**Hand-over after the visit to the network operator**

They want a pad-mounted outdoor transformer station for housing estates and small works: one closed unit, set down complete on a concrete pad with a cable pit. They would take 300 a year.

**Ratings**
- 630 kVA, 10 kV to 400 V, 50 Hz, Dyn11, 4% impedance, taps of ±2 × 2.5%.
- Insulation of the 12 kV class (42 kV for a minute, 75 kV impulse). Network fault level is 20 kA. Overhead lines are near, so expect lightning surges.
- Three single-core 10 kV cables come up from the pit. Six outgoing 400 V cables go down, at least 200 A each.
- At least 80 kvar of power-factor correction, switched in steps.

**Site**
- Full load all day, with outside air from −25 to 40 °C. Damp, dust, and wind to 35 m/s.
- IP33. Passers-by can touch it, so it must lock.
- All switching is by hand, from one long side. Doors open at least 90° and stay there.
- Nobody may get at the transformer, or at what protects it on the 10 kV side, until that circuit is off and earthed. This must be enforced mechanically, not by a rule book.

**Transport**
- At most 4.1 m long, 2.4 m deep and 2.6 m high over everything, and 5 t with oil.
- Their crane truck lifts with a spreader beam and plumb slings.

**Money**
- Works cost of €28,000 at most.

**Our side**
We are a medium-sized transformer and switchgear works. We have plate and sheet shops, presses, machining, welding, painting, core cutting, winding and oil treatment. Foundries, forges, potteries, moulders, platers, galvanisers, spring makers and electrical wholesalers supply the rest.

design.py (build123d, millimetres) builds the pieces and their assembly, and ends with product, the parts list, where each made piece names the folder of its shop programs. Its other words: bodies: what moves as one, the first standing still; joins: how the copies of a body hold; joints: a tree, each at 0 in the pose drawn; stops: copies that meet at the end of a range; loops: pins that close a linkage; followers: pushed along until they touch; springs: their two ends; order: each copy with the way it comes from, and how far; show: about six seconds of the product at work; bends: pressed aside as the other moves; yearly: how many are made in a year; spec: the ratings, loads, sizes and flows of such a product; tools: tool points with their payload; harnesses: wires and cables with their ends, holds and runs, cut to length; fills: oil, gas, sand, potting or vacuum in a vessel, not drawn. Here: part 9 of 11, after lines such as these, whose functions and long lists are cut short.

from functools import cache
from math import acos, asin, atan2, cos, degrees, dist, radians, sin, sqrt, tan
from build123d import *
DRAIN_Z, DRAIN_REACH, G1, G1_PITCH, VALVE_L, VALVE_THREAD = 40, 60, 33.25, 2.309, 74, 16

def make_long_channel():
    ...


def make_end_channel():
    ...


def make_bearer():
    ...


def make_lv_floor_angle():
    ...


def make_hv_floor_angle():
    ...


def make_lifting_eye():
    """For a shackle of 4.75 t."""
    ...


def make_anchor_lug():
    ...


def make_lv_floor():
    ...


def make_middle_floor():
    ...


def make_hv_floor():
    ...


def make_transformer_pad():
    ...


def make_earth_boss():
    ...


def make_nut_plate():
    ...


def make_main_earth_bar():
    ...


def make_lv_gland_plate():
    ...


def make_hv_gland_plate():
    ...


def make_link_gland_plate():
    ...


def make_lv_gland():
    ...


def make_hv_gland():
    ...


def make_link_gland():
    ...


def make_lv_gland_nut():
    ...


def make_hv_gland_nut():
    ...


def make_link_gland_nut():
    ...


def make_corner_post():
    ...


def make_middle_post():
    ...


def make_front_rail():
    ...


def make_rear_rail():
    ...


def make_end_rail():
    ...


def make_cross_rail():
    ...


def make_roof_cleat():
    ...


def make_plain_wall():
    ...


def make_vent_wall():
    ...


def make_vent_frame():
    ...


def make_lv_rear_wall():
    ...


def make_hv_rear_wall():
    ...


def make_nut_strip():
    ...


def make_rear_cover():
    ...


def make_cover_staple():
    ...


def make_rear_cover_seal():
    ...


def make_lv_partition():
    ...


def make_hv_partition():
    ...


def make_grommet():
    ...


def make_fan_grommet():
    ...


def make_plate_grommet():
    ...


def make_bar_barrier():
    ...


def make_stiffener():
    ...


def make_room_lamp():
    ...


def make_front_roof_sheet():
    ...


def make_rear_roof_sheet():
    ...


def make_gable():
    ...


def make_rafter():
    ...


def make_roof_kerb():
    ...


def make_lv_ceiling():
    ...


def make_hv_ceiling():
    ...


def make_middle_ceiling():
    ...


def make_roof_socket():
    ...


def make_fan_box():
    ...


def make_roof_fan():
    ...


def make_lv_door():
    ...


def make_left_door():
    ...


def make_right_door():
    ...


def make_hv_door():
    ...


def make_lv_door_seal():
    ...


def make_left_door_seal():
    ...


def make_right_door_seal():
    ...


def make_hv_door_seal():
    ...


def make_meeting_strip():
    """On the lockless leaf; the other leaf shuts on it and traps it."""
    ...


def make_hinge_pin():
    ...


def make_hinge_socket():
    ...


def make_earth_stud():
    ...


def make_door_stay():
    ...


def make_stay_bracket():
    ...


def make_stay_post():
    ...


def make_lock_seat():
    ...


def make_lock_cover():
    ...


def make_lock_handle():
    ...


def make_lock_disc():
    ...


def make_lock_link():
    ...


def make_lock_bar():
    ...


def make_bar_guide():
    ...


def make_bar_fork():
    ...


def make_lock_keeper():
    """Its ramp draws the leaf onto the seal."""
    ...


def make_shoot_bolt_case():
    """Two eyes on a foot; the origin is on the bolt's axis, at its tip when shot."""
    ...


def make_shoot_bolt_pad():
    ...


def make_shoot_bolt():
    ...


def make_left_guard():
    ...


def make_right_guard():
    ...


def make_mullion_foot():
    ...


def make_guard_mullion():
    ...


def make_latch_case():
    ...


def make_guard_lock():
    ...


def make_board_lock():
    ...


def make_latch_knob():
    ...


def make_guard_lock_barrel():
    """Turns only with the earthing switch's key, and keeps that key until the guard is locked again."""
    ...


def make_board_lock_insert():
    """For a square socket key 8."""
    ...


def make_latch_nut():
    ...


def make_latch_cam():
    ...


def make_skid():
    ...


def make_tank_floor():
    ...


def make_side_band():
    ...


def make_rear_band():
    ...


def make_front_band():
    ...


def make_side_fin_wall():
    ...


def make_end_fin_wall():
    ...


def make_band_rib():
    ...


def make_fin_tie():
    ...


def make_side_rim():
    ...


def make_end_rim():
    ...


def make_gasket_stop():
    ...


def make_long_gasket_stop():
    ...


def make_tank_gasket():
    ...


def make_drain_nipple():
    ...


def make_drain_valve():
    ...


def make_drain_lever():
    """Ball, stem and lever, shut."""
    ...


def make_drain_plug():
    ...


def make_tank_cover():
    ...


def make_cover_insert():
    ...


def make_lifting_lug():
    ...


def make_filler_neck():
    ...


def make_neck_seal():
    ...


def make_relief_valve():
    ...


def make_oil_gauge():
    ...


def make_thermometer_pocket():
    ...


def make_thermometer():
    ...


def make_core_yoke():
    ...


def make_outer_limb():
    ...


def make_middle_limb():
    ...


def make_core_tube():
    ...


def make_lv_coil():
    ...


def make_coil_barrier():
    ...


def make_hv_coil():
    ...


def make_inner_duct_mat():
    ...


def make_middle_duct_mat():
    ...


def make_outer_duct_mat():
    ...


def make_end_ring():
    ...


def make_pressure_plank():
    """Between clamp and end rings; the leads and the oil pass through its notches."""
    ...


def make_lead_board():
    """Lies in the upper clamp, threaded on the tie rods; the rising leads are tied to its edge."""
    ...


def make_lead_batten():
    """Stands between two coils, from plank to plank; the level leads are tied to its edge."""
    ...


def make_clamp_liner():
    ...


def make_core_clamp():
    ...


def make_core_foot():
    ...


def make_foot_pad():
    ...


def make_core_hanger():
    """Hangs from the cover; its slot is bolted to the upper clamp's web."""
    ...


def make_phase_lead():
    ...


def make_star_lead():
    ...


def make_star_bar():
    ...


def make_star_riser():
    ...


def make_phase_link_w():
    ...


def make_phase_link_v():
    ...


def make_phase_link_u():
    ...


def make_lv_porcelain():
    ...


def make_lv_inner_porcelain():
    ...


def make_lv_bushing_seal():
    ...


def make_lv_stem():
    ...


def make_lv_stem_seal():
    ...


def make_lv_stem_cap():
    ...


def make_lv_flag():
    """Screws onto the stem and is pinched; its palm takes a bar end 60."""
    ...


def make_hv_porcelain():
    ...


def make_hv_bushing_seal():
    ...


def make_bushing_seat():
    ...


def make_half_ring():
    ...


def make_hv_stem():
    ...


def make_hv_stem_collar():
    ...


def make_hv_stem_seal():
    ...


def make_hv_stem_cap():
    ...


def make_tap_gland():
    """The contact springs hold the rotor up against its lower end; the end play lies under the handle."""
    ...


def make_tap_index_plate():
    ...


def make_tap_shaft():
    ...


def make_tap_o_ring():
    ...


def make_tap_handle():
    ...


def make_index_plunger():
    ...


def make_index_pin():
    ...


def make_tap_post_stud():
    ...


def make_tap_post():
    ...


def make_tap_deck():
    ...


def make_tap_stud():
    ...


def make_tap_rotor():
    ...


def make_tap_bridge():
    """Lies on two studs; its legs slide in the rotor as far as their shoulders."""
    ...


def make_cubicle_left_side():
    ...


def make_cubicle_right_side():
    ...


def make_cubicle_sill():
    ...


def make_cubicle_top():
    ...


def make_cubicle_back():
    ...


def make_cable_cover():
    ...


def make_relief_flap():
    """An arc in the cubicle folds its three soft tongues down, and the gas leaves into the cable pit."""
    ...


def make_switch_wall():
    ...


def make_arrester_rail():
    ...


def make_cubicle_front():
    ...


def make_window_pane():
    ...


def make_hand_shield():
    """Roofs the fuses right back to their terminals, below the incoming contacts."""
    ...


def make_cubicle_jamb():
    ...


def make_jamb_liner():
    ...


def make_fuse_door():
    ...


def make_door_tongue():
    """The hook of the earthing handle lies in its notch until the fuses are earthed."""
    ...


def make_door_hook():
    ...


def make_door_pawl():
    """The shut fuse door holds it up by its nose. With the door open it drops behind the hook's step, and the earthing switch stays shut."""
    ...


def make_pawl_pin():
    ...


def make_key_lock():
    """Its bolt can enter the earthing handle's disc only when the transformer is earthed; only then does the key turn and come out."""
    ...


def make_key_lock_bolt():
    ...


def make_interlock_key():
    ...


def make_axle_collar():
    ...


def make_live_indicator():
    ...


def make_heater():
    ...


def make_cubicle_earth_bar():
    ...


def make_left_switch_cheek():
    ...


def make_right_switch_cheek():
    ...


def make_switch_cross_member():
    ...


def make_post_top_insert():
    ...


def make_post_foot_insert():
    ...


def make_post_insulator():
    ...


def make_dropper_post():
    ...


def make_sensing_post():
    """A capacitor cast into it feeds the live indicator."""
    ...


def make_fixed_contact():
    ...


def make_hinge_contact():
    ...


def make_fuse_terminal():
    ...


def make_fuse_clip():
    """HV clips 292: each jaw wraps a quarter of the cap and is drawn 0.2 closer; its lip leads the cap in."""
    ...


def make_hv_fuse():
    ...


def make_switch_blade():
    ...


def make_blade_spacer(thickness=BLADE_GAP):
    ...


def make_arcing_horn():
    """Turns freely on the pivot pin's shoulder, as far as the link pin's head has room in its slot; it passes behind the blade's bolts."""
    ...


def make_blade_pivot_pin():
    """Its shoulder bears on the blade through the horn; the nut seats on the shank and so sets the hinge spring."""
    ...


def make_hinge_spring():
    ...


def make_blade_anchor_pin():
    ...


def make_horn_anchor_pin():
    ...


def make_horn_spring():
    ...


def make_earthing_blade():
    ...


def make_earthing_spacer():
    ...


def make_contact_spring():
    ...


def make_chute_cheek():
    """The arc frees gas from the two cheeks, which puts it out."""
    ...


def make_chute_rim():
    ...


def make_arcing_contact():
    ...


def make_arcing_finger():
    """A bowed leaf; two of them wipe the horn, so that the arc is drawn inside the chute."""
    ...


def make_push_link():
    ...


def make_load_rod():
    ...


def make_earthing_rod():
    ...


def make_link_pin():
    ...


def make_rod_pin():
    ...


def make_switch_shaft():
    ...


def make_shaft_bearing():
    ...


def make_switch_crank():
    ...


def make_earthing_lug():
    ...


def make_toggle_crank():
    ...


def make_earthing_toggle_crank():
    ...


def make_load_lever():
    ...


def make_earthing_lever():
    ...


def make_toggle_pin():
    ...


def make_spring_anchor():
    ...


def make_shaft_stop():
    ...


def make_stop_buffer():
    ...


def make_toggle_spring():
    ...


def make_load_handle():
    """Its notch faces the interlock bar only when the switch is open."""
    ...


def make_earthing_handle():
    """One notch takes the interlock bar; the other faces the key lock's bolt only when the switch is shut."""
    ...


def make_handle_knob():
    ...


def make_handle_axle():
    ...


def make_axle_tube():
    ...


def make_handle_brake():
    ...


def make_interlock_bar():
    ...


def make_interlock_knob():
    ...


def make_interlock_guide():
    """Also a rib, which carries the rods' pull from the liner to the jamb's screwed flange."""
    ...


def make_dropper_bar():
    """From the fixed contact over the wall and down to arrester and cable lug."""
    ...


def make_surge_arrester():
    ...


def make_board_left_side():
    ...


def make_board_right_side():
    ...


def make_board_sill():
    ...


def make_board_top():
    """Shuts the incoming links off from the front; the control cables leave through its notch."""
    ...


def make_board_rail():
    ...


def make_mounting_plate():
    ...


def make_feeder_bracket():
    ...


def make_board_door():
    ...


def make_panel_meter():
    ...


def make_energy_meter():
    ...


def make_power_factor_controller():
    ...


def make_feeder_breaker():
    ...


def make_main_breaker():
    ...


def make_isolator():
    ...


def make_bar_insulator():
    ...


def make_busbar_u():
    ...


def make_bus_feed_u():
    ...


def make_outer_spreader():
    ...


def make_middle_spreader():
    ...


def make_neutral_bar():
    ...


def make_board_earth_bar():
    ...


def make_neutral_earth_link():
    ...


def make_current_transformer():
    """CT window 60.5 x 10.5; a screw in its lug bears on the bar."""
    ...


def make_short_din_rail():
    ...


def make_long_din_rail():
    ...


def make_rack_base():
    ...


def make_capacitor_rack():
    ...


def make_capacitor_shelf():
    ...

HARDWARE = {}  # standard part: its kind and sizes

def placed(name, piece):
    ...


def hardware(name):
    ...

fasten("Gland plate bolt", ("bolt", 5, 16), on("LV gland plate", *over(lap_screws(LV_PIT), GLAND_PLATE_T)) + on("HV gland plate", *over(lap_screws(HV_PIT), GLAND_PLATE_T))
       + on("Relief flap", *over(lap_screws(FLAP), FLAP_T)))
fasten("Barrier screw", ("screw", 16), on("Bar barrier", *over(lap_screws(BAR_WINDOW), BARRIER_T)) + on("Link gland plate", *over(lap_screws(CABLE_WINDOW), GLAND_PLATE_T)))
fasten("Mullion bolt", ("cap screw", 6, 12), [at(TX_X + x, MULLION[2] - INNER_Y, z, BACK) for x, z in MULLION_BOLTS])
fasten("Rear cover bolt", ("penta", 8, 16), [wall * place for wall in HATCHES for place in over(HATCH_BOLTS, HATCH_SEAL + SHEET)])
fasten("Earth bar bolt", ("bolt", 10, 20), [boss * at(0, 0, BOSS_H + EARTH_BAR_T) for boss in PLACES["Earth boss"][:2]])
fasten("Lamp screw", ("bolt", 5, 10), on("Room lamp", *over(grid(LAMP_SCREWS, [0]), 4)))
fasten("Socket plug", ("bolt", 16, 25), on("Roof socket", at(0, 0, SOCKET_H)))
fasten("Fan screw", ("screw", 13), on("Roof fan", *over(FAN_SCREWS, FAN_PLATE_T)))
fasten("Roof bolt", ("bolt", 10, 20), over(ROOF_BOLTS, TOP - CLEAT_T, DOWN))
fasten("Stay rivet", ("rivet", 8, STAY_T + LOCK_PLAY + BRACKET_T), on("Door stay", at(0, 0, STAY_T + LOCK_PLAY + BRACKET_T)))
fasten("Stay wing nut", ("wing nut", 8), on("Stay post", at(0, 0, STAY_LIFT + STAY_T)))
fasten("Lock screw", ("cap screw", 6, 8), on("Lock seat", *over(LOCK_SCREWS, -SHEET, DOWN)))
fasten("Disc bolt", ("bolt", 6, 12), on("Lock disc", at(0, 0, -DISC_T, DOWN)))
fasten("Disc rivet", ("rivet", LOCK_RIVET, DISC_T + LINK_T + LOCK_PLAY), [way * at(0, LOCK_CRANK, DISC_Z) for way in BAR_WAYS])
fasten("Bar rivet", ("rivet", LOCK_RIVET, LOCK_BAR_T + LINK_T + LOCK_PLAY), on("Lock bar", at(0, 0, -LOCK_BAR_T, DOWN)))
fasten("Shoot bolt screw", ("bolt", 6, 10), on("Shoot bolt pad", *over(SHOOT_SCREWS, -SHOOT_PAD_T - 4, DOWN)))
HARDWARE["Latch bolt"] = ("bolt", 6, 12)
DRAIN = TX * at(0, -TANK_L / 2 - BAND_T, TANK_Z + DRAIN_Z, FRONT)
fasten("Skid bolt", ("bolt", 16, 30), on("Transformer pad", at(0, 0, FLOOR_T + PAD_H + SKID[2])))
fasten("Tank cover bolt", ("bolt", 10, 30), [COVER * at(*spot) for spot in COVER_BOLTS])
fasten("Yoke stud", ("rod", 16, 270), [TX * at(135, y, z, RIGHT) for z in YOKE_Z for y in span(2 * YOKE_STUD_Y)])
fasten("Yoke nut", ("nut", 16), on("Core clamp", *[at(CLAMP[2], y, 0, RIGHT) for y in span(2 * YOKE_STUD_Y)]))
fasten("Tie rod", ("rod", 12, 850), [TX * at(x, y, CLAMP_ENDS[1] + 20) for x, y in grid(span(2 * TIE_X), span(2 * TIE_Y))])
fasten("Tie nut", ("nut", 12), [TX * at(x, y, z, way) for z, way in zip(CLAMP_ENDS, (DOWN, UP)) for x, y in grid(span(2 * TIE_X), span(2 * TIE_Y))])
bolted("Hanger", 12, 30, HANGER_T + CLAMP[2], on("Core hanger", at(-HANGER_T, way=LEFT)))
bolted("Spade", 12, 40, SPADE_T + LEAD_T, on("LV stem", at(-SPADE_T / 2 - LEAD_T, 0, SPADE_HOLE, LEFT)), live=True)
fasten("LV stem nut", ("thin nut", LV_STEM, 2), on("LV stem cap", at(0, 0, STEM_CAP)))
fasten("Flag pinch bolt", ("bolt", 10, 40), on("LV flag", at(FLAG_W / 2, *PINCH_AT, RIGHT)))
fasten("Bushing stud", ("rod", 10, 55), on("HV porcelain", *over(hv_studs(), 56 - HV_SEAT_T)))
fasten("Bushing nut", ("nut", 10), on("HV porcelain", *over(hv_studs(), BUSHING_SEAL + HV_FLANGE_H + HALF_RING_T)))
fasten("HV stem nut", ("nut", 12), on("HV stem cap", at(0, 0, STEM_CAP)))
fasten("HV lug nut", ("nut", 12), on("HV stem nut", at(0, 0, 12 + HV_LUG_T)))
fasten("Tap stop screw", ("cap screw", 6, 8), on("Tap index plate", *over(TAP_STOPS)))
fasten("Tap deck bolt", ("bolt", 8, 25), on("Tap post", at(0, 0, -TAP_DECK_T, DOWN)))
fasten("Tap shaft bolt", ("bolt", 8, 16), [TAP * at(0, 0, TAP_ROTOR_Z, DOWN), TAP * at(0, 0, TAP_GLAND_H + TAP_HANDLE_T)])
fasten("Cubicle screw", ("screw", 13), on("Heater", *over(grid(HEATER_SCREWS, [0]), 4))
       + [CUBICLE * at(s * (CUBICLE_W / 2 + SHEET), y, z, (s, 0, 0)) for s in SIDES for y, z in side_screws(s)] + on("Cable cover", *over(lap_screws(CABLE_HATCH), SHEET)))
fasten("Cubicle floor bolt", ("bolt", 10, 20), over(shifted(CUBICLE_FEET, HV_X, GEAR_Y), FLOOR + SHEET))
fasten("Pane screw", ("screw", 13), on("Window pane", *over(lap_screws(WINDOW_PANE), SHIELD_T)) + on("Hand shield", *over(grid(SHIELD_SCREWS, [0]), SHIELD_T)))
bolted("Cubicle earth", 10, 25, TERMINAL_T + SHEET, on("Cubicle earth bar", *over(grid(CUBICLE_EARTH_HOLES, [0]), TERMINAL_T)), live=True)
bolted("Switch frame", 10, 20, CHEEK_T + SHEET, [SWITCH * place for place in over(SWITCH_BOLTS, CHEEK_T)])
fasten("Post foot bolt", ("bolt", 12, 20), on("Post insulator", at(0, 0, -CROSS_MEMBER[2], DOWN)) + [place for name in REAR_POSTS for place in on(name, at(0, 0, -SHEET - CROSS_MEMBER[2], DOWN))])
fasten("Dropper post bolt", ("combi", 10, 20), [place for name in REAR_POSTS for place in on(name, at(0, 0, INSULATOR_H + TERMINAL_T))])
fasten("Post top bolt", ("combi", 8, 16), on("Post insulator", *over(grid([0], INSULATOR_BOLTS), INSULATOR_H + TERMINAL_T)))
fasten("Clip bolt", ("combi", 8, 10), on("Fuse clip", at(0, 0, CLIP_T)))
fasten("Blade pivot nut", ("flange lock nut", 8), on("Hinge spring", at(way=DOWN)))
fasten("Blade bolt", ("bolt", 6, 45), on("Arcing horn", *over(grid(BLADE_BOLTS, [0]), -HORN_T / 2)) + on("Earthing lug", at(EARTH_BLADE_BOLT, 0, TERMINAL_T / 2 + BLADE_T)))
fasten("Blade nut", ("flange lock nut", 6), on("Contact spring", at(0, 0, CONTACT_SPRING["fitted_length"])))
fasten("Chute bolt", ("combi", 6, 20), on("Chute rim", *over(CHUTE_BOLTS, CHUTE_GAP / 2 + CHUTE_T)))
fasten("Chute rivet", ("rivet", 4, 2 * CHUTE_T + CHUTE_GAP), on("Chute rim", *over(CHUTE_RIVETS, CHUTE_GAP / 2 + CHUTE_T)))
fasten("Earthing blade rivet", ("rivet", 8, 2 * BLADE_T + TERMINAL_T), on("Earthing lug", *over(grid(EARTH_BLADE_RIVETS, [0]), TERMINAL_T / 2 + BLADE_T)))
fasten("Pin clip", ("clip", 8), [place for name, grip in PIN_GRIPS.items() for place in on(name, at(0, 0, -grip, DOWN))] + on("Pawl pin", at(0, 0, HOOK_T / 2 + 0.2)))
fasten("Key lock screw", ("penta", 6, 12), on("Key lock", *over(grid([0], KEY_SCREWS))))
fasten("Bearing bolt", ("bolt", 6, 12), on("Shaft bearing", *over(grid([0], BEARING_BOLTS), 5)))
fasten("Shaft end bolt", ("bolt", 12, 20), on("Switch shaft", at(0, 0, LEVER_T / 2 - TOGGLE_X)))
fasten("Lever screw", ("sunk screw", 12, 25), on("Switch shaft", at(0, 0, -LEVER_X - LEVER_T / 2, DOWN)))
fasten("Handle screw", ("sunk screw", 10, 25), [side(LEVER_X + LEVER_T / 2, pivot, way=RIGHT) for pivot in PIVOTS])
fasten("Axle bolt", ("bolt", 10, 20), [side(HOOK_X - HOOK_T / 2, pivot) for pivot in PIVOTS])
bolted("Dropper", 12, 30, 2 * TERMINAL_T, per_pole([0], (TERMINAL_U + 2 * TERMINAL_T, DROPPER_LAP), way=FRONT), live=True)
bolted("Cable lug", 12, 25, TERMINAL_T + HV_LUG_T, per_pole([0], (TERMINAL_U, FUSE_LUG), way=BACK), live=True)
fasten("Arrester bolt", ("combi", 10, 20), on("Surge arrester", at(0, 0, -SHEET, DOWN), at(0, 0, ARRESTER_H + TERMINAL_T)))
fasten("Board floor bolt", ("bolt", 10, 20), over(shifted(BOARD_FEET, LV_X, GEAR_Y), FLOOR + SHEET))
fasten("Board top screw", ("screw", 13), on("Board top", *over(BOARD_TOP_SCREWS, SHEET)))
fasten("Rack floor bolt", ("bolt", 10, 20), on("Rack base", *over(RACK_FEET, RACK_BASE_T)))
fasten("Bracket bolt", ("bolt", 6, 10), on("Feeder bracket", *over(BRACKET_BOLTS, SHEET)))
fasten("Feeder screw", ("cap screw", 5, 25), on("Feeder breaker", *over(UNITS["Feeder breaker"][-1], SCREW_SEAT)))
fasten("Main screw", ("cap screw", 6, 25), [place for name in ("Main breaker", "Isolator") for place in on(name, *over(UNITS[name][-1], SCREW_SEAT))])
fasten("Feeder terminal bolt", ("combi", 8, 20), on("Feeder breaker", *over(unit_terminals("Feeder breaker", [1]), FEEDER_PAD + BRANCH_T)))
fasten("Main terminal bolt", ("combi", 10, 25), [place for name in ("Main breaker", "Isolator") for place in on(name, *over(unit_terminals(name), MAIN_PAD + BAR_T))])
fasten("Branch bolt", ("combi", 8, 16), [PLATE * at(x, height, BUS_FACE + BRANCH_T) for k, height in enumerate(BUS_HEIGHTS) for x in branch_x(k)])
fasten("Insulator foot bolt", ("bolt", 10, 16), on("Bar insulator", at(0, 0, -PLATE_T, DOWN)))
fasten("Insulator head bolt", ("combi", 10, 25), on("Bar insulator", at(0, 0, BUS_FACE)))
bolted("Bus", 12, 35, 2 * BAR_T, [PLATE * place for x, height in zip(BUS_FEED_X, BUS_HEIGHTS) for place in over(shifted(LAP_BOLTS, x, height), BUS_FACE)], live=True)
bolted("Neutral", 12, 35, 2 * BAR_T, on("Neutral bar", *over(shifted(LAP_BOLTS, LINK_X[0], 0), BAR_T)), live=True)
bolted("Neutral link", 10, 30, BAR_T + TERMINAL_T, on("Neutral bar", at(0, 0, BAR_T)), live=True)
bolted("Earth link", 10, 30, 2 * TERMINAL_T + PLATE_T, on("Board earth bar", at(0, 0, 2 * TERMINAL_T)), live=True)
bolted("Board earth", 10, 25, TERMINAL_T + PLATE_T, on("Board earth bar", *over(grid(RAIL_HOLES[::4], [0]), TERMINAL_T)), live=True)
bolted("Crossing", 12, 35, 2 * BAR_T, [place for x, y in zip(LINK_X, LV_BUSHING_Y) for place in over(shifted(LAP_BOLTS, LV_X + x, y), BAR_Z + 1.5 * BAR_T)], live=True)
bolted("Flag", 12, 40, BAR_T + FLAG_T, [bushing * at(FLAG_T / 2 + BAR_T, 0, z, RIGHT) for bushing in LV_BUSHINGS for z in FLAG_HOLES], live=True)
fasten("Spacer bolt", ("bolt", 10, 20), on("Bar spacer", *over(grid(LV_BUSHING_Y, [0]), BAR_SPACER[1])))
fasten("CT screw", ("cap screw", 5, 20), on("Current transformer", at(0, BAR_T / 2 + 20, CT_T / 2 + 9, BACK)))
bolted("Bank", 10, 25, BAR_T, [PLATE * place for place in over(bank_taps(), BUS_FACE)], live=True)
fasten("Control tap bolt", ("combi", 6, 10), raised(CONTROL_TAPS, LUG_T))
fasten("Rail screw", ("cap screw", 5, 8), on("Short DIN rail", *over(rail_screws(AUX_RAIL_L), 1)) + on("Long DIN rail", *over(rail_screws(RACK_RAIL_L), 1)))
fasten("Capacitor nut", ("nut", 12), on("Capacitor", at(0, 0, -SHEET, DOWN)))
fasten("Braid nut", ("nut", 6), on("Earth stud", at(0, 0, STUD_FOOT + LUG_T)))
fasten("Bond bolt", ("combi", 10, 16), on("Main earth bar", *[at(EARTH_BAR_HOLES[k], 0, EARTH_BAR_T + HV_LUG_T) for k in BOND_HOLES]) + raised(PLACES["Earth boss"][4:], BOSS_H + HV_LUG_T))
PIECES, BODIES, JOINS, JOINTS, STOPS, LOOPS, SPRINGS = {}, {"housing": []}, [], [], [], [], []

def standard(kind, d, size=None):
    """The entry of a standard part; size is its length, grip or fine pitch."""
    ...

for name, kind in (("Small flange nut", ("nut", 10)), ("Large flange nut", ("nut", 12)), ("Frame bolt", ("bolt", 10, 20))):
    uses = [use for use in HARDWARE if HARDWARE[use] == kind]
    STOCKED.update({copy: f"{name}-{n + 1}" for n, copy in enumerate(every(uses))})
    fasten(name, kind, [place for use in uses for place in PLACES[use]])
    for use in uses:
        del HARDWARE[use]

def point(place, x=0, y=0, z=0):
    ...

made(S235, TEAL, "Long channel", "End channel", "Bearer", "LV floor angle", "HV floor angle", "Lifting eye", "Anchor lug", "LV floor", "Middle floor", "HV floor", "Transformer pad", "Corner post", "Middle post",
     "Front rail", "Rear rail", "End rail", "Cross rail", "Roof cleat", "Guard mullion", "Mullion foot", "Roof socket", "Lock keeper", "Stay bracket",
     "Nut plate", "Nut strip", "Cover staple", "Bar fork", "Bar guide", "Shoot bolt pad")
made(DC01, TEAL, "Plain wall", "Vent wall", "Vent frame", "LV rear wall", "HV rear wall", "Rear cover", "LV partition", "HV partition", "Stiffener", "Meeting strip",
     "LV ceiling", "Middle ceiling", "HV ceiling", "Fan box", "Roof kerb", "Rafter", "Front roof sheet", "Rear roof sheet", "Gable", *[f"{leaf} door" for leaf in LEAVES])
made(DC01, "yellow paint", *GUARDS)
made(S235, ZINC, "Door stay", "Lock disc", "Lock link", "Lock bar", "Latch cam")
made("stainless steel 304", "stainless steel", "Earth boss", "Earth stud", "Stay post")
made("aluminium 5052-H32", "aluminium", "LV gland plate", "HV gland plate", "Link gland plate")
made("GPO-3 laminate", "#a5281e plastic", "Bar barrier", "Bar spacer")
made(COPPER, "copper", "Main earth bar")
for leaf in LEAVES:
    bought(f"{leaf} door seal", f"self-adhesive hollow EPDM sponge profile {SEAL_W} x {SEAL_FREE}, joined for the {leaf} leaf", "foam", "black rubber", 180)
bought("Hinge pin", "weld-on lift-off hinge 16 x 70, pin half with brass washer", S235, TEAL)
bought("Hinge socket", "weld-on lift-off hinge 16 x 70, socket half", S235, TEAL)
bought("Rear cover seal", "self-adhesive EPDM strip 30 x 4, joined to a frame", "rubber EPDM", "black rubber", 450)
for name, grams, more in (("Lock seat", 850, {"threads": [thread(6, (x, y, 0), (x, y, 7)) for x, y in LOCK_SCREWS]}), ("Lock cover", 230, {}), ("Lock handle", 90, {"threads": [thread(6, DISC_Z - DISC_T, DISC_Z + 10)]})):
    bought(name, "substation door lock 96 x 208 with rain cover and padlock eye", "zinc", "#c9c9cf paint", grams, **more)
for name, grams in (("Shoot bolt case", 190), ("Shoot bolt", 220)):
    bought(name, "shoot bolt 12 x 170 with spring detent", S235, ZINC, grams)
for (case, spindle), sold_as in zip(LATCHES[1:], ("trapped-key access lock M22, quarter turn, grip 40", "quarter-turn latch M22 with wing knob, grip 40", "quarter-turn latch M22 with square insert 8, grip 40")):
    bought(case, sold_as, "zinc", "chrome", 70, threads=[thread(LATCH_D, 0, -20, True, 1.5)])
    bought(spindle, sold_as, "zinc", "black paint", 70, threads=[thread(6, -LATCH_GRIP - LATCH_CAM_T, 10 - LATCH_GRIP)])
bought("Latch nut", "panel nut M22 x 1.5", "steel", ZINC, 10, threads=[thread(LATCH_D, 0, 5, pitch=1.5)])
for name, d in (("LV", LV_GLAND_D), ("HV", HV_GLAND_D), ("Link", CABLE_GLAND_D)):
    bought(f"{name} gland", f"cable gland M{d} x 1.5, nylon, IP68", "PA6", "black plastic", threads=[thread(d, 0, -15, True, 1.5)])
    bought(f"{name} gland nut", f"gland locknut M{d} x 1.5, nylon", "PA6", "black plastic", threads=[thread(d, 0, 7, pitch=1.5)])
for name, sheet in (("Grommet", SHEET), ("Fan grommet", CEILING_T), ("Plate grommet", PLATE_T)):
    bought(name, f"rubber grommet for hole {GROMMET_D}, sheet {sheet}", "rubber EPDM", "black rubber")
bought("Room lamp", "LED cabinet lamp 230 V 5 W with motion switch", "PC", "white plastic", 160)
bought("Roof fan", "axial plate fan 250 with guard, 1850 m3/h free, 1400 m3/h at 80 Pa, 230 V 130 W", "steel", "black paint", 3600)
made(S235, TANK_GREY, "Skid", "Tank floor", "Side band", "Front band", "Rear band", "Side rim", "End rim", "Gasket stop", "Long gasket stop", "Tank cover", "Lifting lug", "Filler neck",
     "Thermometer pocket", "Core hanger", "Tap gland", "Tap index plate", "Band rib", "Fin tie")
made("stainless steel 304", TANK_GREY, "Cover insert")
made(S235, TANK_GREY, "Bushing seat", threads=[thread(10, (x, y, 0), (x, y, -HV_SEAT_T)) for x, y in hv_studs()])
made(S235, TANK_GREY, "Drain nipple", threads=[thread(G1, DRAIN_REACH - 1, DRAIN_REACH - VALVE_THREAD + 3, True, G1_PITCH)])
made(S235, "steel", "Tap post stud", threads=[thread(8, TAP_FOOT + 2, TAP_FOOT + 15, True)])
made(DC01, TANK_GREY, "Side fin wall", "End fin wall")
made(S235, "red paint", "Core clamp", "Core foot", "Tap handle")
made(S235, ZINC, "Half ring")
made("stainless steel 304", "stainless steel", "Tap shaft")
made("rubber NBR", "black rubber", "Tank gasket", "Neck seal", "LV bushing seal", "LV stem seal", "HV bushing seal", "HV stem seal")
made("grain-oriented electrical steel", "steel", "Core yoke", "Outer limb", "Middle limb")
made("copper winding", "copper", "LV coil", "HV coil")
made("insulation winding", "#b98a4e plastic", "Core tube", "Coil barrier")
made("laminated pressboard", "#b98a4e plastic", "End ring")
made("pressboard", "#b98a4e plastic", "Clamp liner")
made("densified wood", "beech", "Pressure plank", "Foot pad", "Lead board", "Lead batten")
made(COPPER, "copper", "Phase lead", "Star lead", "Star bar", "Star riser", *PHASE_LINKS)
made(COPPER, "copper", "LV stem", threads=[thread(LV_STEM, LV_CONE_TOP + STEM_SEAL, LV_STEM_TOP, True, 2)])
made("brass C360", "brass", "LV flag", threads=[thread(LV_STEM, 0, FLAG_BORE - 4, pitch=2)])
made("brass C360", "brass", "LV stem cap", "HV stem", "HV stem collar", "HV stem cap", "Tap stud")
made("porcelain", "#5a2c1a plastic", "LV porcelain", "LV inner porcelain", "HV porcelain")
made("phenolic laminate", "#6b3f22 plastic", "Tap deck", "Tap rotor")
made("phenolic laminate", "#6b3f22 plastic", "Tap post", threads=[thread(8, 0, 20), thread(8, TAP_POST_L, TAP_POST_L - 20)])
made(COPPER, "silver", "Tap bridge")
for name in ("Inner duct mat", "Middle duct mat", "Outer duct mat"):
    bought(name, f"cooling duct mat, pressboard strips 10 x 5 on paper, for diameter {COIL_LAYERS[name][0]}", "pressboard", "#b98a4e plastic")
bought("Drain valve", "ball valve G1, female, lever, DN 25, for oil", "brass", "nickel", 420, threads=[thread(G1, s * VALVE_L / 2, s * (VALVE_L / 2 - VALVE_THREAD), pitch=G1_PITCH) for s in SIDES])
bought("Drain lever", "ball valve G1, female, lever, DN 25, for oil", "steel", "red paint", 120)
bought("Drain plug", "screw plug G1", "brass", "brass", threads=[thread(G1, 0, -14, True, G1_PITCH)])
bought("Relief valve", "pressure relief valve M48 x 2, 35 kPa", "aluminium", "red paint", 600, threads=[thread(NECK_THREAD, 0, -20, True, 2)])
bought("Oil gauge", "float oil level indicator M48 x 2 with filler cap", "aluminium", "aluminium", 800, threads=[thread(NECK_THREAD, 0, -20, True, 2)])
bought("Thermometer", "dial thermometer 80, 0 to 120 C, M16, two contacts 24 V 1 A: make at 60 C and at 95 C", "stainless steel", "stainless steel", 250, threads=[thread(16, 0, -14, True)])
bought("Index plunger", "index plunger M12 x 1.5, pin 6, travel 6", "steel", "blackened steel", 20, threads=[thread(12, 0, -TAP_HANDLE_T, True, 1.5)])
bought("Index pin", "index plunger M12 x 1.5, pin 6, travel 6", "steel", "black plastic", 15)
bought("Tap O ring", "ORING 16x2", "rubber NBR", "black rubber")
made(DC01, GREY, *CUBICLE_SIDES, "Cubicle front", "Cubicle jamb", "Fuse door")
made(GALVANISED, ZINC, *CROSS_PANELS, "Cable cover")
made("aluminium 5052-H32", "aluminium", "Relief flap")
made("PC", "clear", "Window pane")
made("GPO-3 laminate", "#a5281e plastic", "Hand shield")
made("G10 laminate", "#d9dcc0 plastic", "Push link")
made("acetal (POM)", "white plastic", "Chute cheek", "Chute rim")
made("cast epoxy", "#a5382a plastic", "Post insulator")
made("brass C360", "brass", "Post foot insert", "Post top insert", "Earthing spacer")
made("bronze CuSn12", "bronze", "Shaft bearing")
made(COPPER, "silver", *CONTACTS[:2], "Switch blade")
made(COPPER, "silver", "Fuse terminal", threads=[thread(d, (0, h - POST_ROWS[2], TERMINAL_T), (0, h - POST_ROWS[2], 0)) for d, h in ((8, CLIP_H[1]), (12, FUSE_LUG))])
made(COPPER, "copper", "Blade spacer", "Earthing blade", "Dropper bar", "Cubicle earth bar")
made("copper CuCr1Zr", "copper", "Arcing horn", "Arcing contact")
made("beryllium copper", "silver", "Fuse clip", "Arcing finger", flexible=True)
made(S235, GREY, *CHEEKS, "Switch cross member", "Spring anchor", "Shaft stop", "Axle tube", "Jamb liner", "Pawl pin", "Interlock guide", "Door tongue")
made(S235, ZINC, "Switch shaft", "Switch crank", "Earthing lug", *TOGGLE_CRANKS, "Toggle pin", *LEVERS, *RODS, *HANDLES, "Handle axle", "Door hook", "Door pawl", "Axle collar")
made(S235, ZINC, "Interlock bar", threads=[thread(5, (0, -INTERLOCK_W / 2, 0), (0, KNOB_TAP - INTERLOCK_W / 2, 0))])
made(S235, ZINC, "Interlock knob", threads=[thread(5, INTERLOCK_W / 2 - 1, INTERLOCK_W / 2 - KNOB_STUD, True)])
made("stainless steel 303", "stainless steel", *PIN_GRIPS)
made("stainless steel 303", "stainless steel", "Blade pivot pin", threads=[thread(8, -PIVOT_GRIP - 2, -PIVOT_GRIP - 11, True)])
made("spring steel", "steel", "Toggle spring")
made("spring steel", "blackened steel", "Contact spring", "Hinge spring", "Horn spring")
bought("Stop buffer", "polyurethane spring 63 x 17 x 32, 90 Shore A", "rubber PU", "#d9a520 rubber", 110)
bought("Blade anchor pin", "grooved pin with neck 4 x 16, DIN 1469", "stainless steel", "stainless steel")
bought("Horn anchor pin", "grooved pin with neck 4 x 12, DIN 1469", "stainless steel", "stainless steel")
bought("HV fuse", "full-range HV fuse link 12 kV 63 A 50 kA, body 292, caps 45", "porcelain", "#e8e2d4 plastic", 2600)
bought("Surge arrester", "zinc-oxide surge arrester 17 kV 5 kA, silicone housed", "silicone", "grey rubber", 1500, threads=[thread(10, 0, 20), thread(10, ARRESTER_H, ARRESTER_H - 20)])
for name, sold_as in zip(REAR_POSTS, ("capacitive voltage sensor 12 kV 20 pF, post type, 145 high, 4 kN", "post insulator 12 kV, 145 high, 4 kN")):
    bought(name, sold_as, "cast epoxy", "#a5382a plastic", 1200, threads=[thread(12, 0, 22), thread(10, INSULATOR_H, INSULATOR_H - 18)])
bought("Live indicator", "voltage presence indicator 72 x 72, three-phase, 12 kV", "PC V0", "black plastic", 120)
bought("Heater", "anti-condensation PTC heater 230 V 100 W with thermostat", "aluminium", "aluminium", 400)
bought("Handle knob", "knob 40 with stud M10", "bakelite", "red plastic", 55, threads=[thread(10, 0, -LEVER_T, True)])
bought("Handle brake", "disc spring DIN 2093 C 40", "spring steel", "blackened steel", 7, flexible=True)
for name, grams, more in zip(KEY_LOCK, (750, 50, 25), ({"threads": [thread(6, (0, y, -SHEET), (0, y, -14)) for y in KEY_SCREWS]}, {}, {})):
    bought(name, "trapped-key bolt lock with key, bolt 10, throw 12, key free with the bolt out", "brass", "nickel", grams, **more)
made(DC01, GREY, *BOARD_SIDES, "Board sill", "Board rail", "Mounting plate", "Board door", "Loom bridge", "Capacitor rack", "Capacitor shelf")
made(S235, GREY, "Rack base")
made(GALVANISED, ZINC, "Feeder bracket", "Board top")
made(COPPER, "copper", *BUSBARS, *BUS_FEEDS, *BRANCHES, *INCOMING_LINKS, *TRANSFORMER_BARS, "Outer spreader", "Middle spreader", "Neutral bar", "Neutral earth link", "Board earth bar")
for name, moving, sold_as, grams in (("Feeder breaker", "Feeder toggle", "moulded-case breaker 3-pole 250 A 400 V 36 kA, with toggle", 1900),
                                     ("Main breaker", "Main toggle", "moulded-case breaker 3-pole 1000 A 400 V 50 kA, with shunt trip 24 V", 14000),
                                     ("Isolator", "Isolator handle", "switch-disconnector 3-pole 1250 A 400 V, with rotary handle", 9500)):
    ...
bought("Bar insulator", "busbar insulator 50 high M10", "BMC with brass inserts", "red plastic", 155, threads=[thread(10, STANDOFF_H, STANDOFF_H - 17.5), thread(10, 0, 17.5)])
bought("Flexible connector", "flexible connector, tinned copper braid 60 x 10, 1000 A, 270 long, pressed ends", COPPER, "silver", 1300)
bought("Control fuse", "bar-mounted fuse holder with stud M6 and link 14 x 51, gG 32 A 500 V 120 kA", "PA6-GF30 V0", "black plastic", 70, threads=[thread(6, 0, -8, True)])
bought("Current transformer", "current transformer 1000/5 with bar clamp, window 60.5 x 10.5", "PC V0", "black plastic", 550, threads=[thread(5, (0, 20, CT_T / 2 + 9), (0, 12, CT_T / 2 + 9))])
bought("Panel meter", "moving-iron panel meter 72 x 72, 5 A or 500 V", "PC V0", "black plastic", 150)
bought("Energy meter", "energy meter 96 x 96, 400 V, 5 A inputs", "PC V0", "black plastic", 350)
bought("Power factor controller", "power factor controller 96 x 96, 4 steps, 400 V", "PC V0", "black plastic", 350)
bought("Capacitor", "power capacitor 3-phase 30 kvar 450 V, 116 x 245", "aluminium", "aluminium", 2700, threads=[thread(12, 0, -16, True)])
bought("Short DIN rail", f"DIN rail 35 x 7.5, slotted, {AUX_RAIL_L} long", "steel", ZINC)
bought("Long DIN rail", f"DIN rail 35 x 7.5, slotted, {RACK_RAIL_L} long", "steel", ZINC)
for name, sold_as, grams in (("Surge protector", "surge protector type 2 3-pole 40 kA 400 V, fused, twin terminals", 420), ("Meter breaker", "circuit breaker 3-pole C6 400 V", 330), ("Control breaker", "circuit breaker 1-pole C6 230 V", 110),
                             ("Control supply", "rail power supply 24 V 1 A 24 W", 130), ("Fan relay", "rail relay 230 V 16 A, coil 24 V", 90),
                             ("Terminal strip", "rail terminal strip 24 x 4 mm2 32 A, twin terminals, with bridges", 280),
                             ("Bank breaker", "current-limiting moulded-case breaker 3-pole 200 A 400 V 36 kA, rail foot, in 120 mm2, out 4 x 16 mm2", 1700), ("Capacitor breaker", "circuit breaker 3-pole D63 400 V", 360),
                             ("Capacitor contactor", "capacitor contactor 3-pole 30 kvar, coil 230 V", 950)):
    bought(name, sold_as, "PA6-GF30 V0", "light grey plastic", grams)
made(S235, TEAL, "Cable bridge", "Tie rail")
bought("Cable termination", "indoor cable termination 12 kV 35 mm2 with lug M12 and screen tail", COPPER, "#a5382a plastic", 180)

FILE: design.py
PIECES.update({name: standard(*kind) for name, kind in HARDWARE.items()})
DRAIN_ENDS = [point(DRAIN, z=z) for z in (2, DRAIN_REACH + VALVE_L - 2 * VALVE_THREAD + 1)]

if __name__ == "__main__":
    assembly = Compound(children=[
        *placed("Long channel", make_long_channel()),  # Long channel
        *placed("End channel", make_end_channel()),  # End channel
        *placed("Bearer", make_bearer()),  # Bearer
        *placed("LV floor angle", make_lv_floor_angle()),  # LV floor angle
        *placed("HV floor angle", make_hv_floor_angle()),  # HV floor angle
        *placed("Lifting eye", make_lifting_eye()),  # Lifting eye
        *placed("Anchor lug", make_anchor_lug()),  # Anchor lug
        *placed("LV floor", make_lv_floor()),  # LV floor
        *placed("Middle floor", make_middle_floor()),  # Middle floor
        *placed("HV floor", make_hv_floor()),  # HV floor
        *placed("Transformer pad", make_transformer_pad()),  # Transformer pad
        *placed("Earth boss", make_earth_boss()),  # Earth boss
        *placed("Main earth bar", make_main_earth_bar()),  # Main earth bar
        *placed("Corner post", make_corner_post()),  # Corner post
        *placed("Middle post", make_middle_post()),  # Middle post
        *placed("Front rail", make_front_rail()),  # Front rail
        *placed("Rear rail", make_rear_rail()),  # Rear rail
        *placed("End rail", make_end_rail()),  # End rail
        *placed("Cross rail", make_cross_rail()),  # Cross rail
        *placed("Roof cleat", make_roof_cleat()),  # Roof cleat
        *placed("Plain wall", make_plain_wall()),  # Plain wall
        *placed("Vent wall", make_vent_wall()),  # Vent wall
        *placed("LV rear wall", make_lv_rear_wall()),  # LV rear wall
        *placed("HV rear wall", make_hv_rear_wall()),  # HV rear wall
        *placed("LV partition", make_lv_partition()),  # LV partition
        *placed("HV partition", make_hv_partition()),  # HV partition
        *placed("Grommet", make_grommet()),  # Grommet
        *placed("Bar barrier", make_bar_barrier()),  # Bar barrier
        *placed("LV gland plate", make_lv_gland_plate()),  # LV gland plate
        *placed("HV gland plate", make_hv_gland_plate()),  # HV gland plate
        *placed("Link gland plate", make_link_gland_plate()),  # Link gland plate
        *placed("Guard mullion", make_guard_mullion()),  # Guard mullion
        *placed("Mullion foot", make_mullion_foot()),  # Mullion foot
        *placed("Room lamp", make_room_lamp()),  # Room lamp
        *placed("Vent frame", make_vent_frame()),  # Vent frame
        *placed("Rear cover seal", make_rear_cover_seal()),  # Rear cover seal
        *placed("Rear cover", make_rear_cover()),  # Rear cover
        *placed("Cover staple", make_cover_staple()),  # Cover staple
        *placed("LV gland", make_lv_gland()),  # LV gland
        *placed("LV gland nut", make_lv_gland_nut()),  # LV gland nut
        *placed("HV gland", make_hv_gland()),  # HV gland
        *placed("HV gland nut", make_hv_gland_nut()),  # HV gland nut
        *placed("Link gland", make_link_gland()),  # Link gland
        *placed("Link gland nut", make_link_gland_nut()),  # Link gland nut
        *hardware("Gland plate bolt"),  # Gland plate bolt
        *hardware("Barrier screw"),  # Barrier screw
        *hardware("Mullion bolt"),  # Mullion bolt
        *placed("Nut strip", make_nut_strip()),  # Nut strip
        *hardware("Rear cover bolt"),  # Rear cover bolt
        *placed("Nut plate", make_nut_plate()),  # Nut plate
        *hardware("Lamp screw"),  # Lamp screw
        *placed("LV ceiling", make_lv_ceiling()),  # LV ceiling
        *placed("Middle ceiling", make_middle_ceiling()),  # Middle ceiling
        *placed("HV ceiling", make_hv_ceiling()),  # HV ceiling
        *placed("Roof kerb", make_roof_kerb()),  # Roof kerb
        *placed("Rafter", make_rafter()),  # Rafter
        *placed("Front roof sheet", make_front_roof_sheet()),  # Front roof sheet
        *placed("Rear roof sheet", make_rear_roof_sheet()),  # Rear roof sheet
        *placed("Gable", make_gable()),  # Gable
        *placed("Roof socket", make_roof_socket()),  # Roof socket
        *placed("Fan box", make_fan_box()),  # Fan box
        *placed("Roof fan", make_roof_fan()),  # Roof fan
        *placed("Fan grommet", make_fan_grommet()),  # Fan grommet
        *hardware("Socket plug"),  # Socket plug
        *hardware("Fan screw"),  # Fan screw
        *placed("LV door", make_lv_door()),  # LV door
        *placed("LV door seal", make_lv_door_seal()),  # LV door seal
        *placed("Left door", make_left_door()),  # Left door
        *placed("Left door seal", make_left_door_seal()),  # Left door seal
        *placed("Right door", make_right_door()),  # Right door
        *placed("Right door seal", make_right_door_seal()),  # Right door seal
        *placed("HV door", make_hv_door()),  # HV door
        *placed("HV door seal", make_hv_door_seal()),  # HV door seal
        *placed("Stiffener", make_stiffener()),  # Stiffener
        *placed("Meeting strip", make_meeting_strip()),  # Meeting strip
        *placed("Door stay", make_door_stay()),  # Door stay
        *placed("Stay bracket", make_stay_bracket()),  # Stay bracket
        *placed("Stay post", make_stay_post()),  # Stay post
        *placed("Lock seat", make_lock_seat()),  # Lock seat
        *placed("Lock cover", make_lock_cover()),  # Lock cover
        *placed("Lock handle", make_lock_handle()),  # Lock handle
        *placed("Lock disc", make_lock_disc()),  # Lock disc
        *placed("Lock link", make_lock_link()),  # Lock link
        *placed("Lock bar", make_lock_bar()),  # Lock bar
        *placed("Bar fork", make_bar_fork()),  # Bar fork
        *placed("Bar guide", make_bar_guide()),  # Bar guide
        *placed("Lock keeper", make_lock_keeper()),  # Lock keeper
        *placed("Shoot bolt case", make_shoot_bolt_case()),  # Shoot bolt case
        *placed("Left guard", make_left_guard()),  # Left guard
        *placed("Right guard", make_right_guard()),  # Right guard
        *placed("Shoot bolt", make_shoot_bolt()),  # Shoot bolt
        *placed("Shoot bolt pad", make_shoot_bolt_pad()),  # Shoot bolt pad
        *hardware("Stay rivet"),  # Stay rivet
        *hardware("Stay wing nut"),  # Stay wing nut
        *hardware("Lock screw"),  # Lock screw
        *hardware("Disc bolt"),  # Disc bolt
        *hardware("Disc rivet"),  # Disc rivet
        *hardware("Bar rivet"),  # Bar rivet
        *hardware("Shoot bolt screw"),  # Shoot bolt screw
        *placed("Earth stud", make_earth_stud()),  # Earth stud
        *placed("Hinge pin", make_hinge_pin()),  # Hinge pin
        *placed("Hinge socket", make_hinge_socket()),  # Hinge socket
        *placed("Latch case", make_latch_case()),  # Latch case
        *placed("Latch knob", make_latch_knob()),  # Latch knob
        *placed("Guard lock", make_guard_lock()),  # Guard lock
        *placed("Guard lock barrel", make_guard_lock_barrel()),  # Guard lock barrel
        *placed("Board lock", make_board_lock()),  # Board lock
        *placed("Board lock insert", make_board_lock_insert()),  # Board lock insert
        *placed("Latch nut", make_latch_nut()),  # Latch nut
        *placed("Latch cam", make_latch_cam()),  # Latch cam
        *hardware("Latch bolt"),  # Latch bolt
        *placed("Skid", make_skid()),  # Skid
        *placed("Tank floor", make_tank_floor()),  # Tank floor
        *placed("Side band", make_side_band()),  # Side band
        *placed("Front band", make_front_band()),  # Front band
        *placed("Rear band", make_rear_band()),  # Rear band
        *placed("Side fin wall", make_side_fin_wall()),  # Side fin wall
        *placed("End fin wall", make_end_fin_wall()),  # End fin wall
        *placed("Side rim", make_side_rim()),  # Side rim
        *placed("End rim", make_end_rim()),  # End rim
        *placed("Long gasket stop", make_long_gasket_stop()),  # Long gasket stop
        *placed("Gasket stop", make_gasket_stop()),  # Gasket stop
        *placed("Tank gasket", make_tank_gasket()),  # Tank gasket
        *placed("Tank cover", make_tank_cover()),  # Tank cover
        *placed("Cover insert", make_cover_insert()),  # Cover insert
        *placed("Band rib", make_band_rib()),  # Band rib
        *placed("Fin tie", make_fin_tie()),  # Fin tie
        *placed("Drain nipple", make_drain_nipple()),  # Drain nipple
        *placed("Drain valve", make_drain_valve()),  # Drain valve
        *placed("Drain lever", make_drain_lever()),  # Drain lever
        *placed("Drain plug", make_drain_plug()),  # Drain plug
        *placed("Lifting lug", make_lifting_lug()),  # Lifting lug
        *placed("Filler neck", make_filler_neck()),  # Filler neck
        *placed("Neck seal", make_neck_seal()),  # Neck seal
        *placed("Relief valve", make_relief_valve()),  # Relief valve
        *placed("Oil gauge", make_oil_gauge()),  # Oil gauge
        *placed("Thermometer pocket", make_thermometer_pocket()),  # Thermometer pocket
        *placed("Thermometer", make_thermometer()),  # Thermometer
        *placed("Core yoke", make_core_yoke()),  # Core yoke
        *placed("Outer limb", make_outer_limb()),  # Outer limb
        *placed("Middle limb", make_middle_limb()),  # Middle limb
        *placed("Core tube", make_core_tube()),  # Core tube
        *placed("Inner duct mat", make_inner_duct_mat()),  # Inner duct mat
        *placed("LV coil", make_lv_coil()),  # LV coil
        *placed("Middle duct mat", make_middle_duct_mat()),  # Middle duct mat
        *placed("Coil barrier", make_coil_barrier()),  # Coil barrier
        *placed("Outer duct mat", make_outer_duct_mat()),  # Outer duct mat
        *placed("HV coil", make_hv_coil()),  # HV coil
        *placed("End ring", make_end_ring()),  # End ring
        *placed("Pressure plank", make_pressure_plank()),  # Pressure plank
        *placed("Core clamp", make_core_clamp()),  # Core clamp
        *placed("Clamp liner", make_clamp_liner()),  # Clamp liner
        *placed("Core foot", make_core_foot()),  # Core foot
        *placed("Foot pad", make_foot_pad()),  # Foot pad
        *placed("Lead board", make_lead_board()),  # Lead board
        *placed("Lead batten", make_lead_batten()),  # Lead batten
        *placed("Core hanger", make_core_hanger()),  # Core hanger
        *placed("Phase lead", make_phase_lead()),  # Phase lead
        *placed("Star lead", make_star_lead()),  # Star lead
        *placed("Star bar", make_star_bar()),  # Star bar
        *placed("Star riser", make_star_riser()),  # Star riser
        *placed("Phase link W", make_phase_link_w()),  # Phase link W
        *placed("Phase link V", make_phase_link_v()),  # Phase link V
        *placed("Phase link U", make_phase_link_u()),  # Phase link U
        *placed("LV porcelain", make_lv_porcelain()),  # LV porcelain
        *placed("LV inner porcelain", make_lv_inner_porcelain()),  # LV inner porcelain
        *placed("LV bushing seal", make_lv_bushing_seal()),  # LV bushing seal
        *placed("LV stem", make_lv_stem()),  # LV stem
        *placed("LV stem seal", make_lv_stem_seal()),  # LV stem seal
        *placed("LV stem cap", make_lv_stem_cap()),  # LV stem cap
        *placed("LV flag", make_lv_flag()),  # LV flag
        *placed("Bushing seat", make_bushing_seat()),  # Bushing seat
        *placed("HV porcelain", make_hv_porcelain()),  # HV porcelain
        *placed("HV bushing seal", make_hv_bushing_seal()),  # HV bushing seal
        *placed("HV stem", make_hv_stem()),  # HV stem
        *placed("HV stem collar", make_hv_stem_collar()),  # HV stem collar
        *placed("HV stem seal", make_hv_stem_seal()),  # HV stem seal
        *placed("HV stem cap", make_hv_stem_cap()),  # HV stem cap
        *placed("Half ring", make_half_ring()),  # Half ring
        *placed("Tap gland", make_tap_gland()),  # Tap gland
        *placed("Tap index plate", make_tap_index_plate()),  # Tap index plate
        *placed("Tap shaft", make_tap_shaft()),  # Tap shaft
        *placed("Tap O ring", make_tap_o_ring()),  # Tap O ring
        *placed("Tap handle", make_tap_handle()),  # Tap handle
        *placed("Index plunger", make_index_plunger()),  # Index plunger
        *placed("Index pin", make_index_pin()),  # Index pin
        *placed("Tap post stud", make_tap_post_stud()),  # Tap post stud
        *placed("Tap post", make_tap_post()),  # Tap post
        *placed("Tap deck", make_tap_deck()),  # Tap deck
        *placed("Tap stud", make_tap_stud()),  # Tap stud
        *placed("Tap rotor", make_tap_rotor()),  # Tap rotor
        *placed("Tap bridge", make_tap_bridge()),  # Tap bridge
        *hardware("Skid bolt"),  # Skid bolt
        *hardware("Tank cover bolt"),  # Tank cover bolt
        *hardware("Yoke stud"),  # Yoke stud
        *hardware("Yoke nut"),  # Yoke nut
        *hardware("Tie rod"),  # Tie rod
        *hardware("Hanger bolt"),  # Hanger bolt
        *hardware("Spade bolt"),  # Spade bolt
        *hardware("LV stem nut"),  # LV stem nut
        *hardware("Flag pinch bolt"),  # Flag pinch bolt
        *hardware("Bushing stud"),  # Bushing stud
        *hardware("Tap stop screw"),  # Tap stop screw
        *hardware("Tap deck bolt"),  # Tap deck bolt
        *hardware("Tap shaft bolt"),  # Tap shaft bolt
        *placed("Cubicle sill", make_cubicle_sill()),  # Cubicle sill
        *placed("Cubicle top", make_cubicle_top()),  # Cubicle top
        *placed("Cubicle back", make_cubicle_back()),  # Cubicle back
        *placed("Cable cover", make_cable_cover()),  # Cable cover
        *placed("Switch wall", make_switch_wall()),  # Switch wall
        *placed("Arrester rail", make_arrester_rail()),  # Arrester rail
        *placed("Cubicle left side", make_cubicle_left_side()),  # Cubicle left side
        *placed("Cubicle right side", make_cubicle_right_side()),  # Cubicle right side
        *placed("Cubicle front", make_cubicle_front()),  # Cubicle front
        *placed("Cubicle jamb", make_cubicle_jamb()),  # Cubicle jamb
        *placed("Fuse door", make_fuse_door()),  # Fuse door
        *placed("Door tongue", make_door_tongue()),  # Door tongue
        *placed("Door hook", make_door_hook()),  # Door hook
        *placed("Door pawl", make_door_pawl()),  # Door pawl
        *placed("Pawl pin", make_pawl_pin()),  # Pawl pin
        *placed("Jamb liner", make_jamb_liner()),  # Jamb liner
        *placed("Key lock", make_key_lock()),  # Key lock
        *placed("Key lock bolt", make_key_lock_bolt()),  # Key lock bolt
        *placed("Interlock key", make_interlock_key()),  # Interlock key
        *placed("Axle collar", make_axle_collar()),  # Axle collar
        *placed("Hand shield", make_hand_shield()),  # Hand shield
        *placed("Heater", make_heater()),  # Heater
        *placed("Cubicle earth bar", make_cubicle_earth_bar()),  # Cubicle earth bar
        *placed("Left switch cheek", make_left_switch_cheek()),  # Left switch cheek
        *placed("Right switch cheek", make_right_switch_cheek()),  # Right switch cheek

        *placed("Switch cross member", make_switch_cross_member()),  # Switch cross member
        *placed("Post insulator", make_post_insulator()),  # Post insulator
        *placed("Sensing post", make_sensing_post()),  # Sensing post
        *placed("Dropper post", make_dropper_post()),  # Dropper post
        *placed("Fixed contact", make_fixed_contact()),  # Fixed contact
        *placed("Hinge contact", make_hinge_contact()),  # Hinge contact
        *placed("Fuse terminal", make_fuse_terminal()),  # Fuse terminal
        *placed("Fuse clip", make_fuse_clip()),  # Fuse clip
        *placed("HV fuse", make_hv_fuse()),  # HV fuse
        *placed("Switch blade", make_switch_blade()),  # Switch blade
        *placed("Blade spacer", make_blade_spacer()),  # Blade spacer
        *placed("Arcing horn", make_arcing_horn()),  # Arcing horn
        *placed("Chute cheek", make_chute_cheek()),  # Chute cheek
        *placed("Chute rim", make_chute_rim()),  # Chute rim
        *placed("Arcing contact", make_arcing_contact()),  # Arcing contact
        *placed("Push link", make_push_link()),  # Push link
        *placed("Switch crank", make_switch_crank()),  # Switch crank
        *placed("Earthing lug", make_earthing_lug()),  # Earthing lug
        *placed("Earthing blade", make_earthing_blade()),  # Earthing blade
        *placed("Switch shaft", make_switch_shaft()),  # Switch shaft
        *placed("Shaft bearing", make_shaft_bearing()),  # Shaft bearing
        *placed("Spring anchor", make_spring_anchor()),  # Spring anchor
        *placed("Toggle pin", make_toggle_pin()),  # Toggle pin
        *placed("Shaft stop", make_shaft_stop()),  # Shaft stop
        *placed("Stop buffer", make_stop_buffer()),  # Stop buffer
        *placed("Toggle spring", make_toggle_spring()),  # Toggle spring
        *placed("Load lever", make_load_lever()),  # Load lever
        *placed("Earthing lever", make_earthing_lever()),  # Earthing lever
        *placed("Load rod", make_load_rod()),  # Load rod
        *placed("Earthing rod", make_earthing_rod()),  # Earthing rod
        *placed("Load handle", make_load_handle()),  # Load handle
        *placed("Earthing handle", make_earthing_handle()),  # Earthing handle
        *placed("Handle knob", make_handle_knob()),  # Handle knob
        *placed("Handle axle", make_handle_axle()),  # Handle axle
        *placed("Axle tube", make_axle_tube()),  # Axle tube
        *placed("Handle brake", make_handle_brake()),  # Handle brake
        *placed("Interlock bar", make_interlock_bar()),  # Interlock bar
        *placed("Interlock guide", make_interlock_guide()),  # Interlock guide
        *placed("Dropper bar", make_dropper_bar()),  # Dropper bar
        *placed("Surge arrester", make_surge_arrester()),  # Surge arrester
        *placed("Post foot insert", make_post_foot_insert()),  # Post foot insert
        *placed("Post top insert", make_post_top_insert()),  # Post top insert
        *placed("Toggle crank", make_toggle_crank()),  # Toggle crank
        *placed("Earthing toggle crank", make_earthing_toggle_crank()),  # Earthing toggle crank
        *placed("Blade anchor pin", make_blade_anchor_pin()),  # Blade anchor pin
        *placed("Horn anchor pin", make_horn_anchor_pin()),  # Horn anchor pin
        *placed("Horn spring", make_horn_spring()),  # Horn spring
        *placed("Interlock knob", make_interlock_knob()),  # Interlock knob
        *placed("Relief flap", make_relief_flap()),  # Relief flap
        *placed("Arcing finger", make_arcing_finger()),  # Arcing finger
        *placed("Earthing spacer", make_earthing_spacer()),  # Earthing spacer
        *placed("Window pane", make_window_pane()),  # Window pane
        *placed("Live indicator", make_live_indicator()),  # Live indicator
        *hardware("Cubicle screw"),  # Cubicle screw
        *hardware("Pane screw"),  # Pane screw
        *hardware("Cubicle earth bolt"),  # Cubicle earth bolt
        *hardware("Post foot bolt"),  # Post foot bolt
        *hardware("Dropper post bolt"),  # Dropper post bolt
        *hardware("Post top bolt"),  # Post top bolt
        *hardware("Clip bolt"),  # Clip bolt
        *placed("Blade pivot pin", make_blade_pivot_pin()),  # Blade pivot pin
        *placed("Hinge spring", make_hinge_spring()),  # Hinge spring
        *hardware("Blade pivot nut"),  # Blade pivot nut
        *hardware("Blade bolt"),  # Blade bolt
        *placed("Contact spring", make_contact_spring()),  # Contact spring
        *hardware("Blade nut"),  # Blade nut
        *hardware("Chute bolt"),  # Chute bolt
        *hardware("Chute rivet"),  # Chute rivet
        *hardware("Earthing blade rivet"),  # Earthing blade rivet
        *placed("Link pin", make_link_pin()),  # Link pin
        *placed("Rod pin", make_rod_pin()),  # Rod pin
        *hardware("Pin clip"),  # Pin clip
        *hardware("Key lock screw"),  # Key lock screw
        *hardware("Bearing bolt"),  # Bearing bolt
        *hardware("Shaft end bolt"),  # Shaft end bolt
        *hardware("Lever screw"),  # Lever screw
        *hardware("Handle screw"),  # Handle screw
        *hardware("Dropper bolt"),  # Dropper bolt
        *hardware("Cable lug bolt"),  # Cable lug bolt
        *hardware("Arrester bolt"),  # Arrester bolt
        *placed("Board left side", make_board_left_side()),  # Board left side
        *placed("Board right side", make_board_right_side()),  # Board right side
        *placed("Board sill", make_board_sill()),  # Board sill
        *placed("Board top", make_board_top()),  # Board top
        *placed("Board rail", make_board_rail()),  # Board rail
        *placed("Mounting plate", make_mounting_plate()),  # Mounting plate
        *placed("Feeder bracket", make_feeder_bracket()),  # Feeder bracket
        *placed("Board door", make_board_door()),  # Board door
        *placed("Panel meter", make_panel_meter()),  # Panel meter
        *placed("Energy meter", make_energy_meter()),  # Energy meter
        *placed("Power factor controller", make_power_factor_controller()),  # Power factor controller
        *placed("Feeder breaker", make_feeder_breaker()),  # Feeder breaker
        *placed("Main breaker", make_main_breaker()),  # Main breaker
        *placed("Isolator", make_isolator()),  # Isolator
        *placed("Bar insulator", make_bar_insulator()),  # Bar insulator
        *placed("Outer spreader", make_outer_spreader()),  # Outer spreader
        *placed("Middle spreader", make_middle_spreader()),  # Middle spreader
        *placed("Neutral bar", make_neutral_bar()),  # Neutral bar
        *placed("Neutral earth link", make_neutral_earth_link()),  # Neutral earth link
        *placed("Board earth bar", make_board_earth_bar()),  # Board earth bar
        *placed("Current transformer", make_current_transformer()),  # Current transformer
        *placed("Plate grommet", make_plate_grommet()),  # Plate grommet
        *placed("Short DIN rail", make_short_din_rail()),  # Short DIN rail
        *placed("Long DIN rail", make_long_din_rail()),  # Long DIN rail
        *placed("Rack base", make_rack_base()),  # Rack base
        *placed("Capacitor rack", make_capacitor_rack()),  # Capacitor rack
        *placed("Capacitor shelf", make_capacitor_shelf()),  # Capacitor shelf
        *placed("Busbar U", make_busbar_u()),  # Busbar U
        *placed("Bus feed U", make_bus_feed_u()),  # Bus feed U
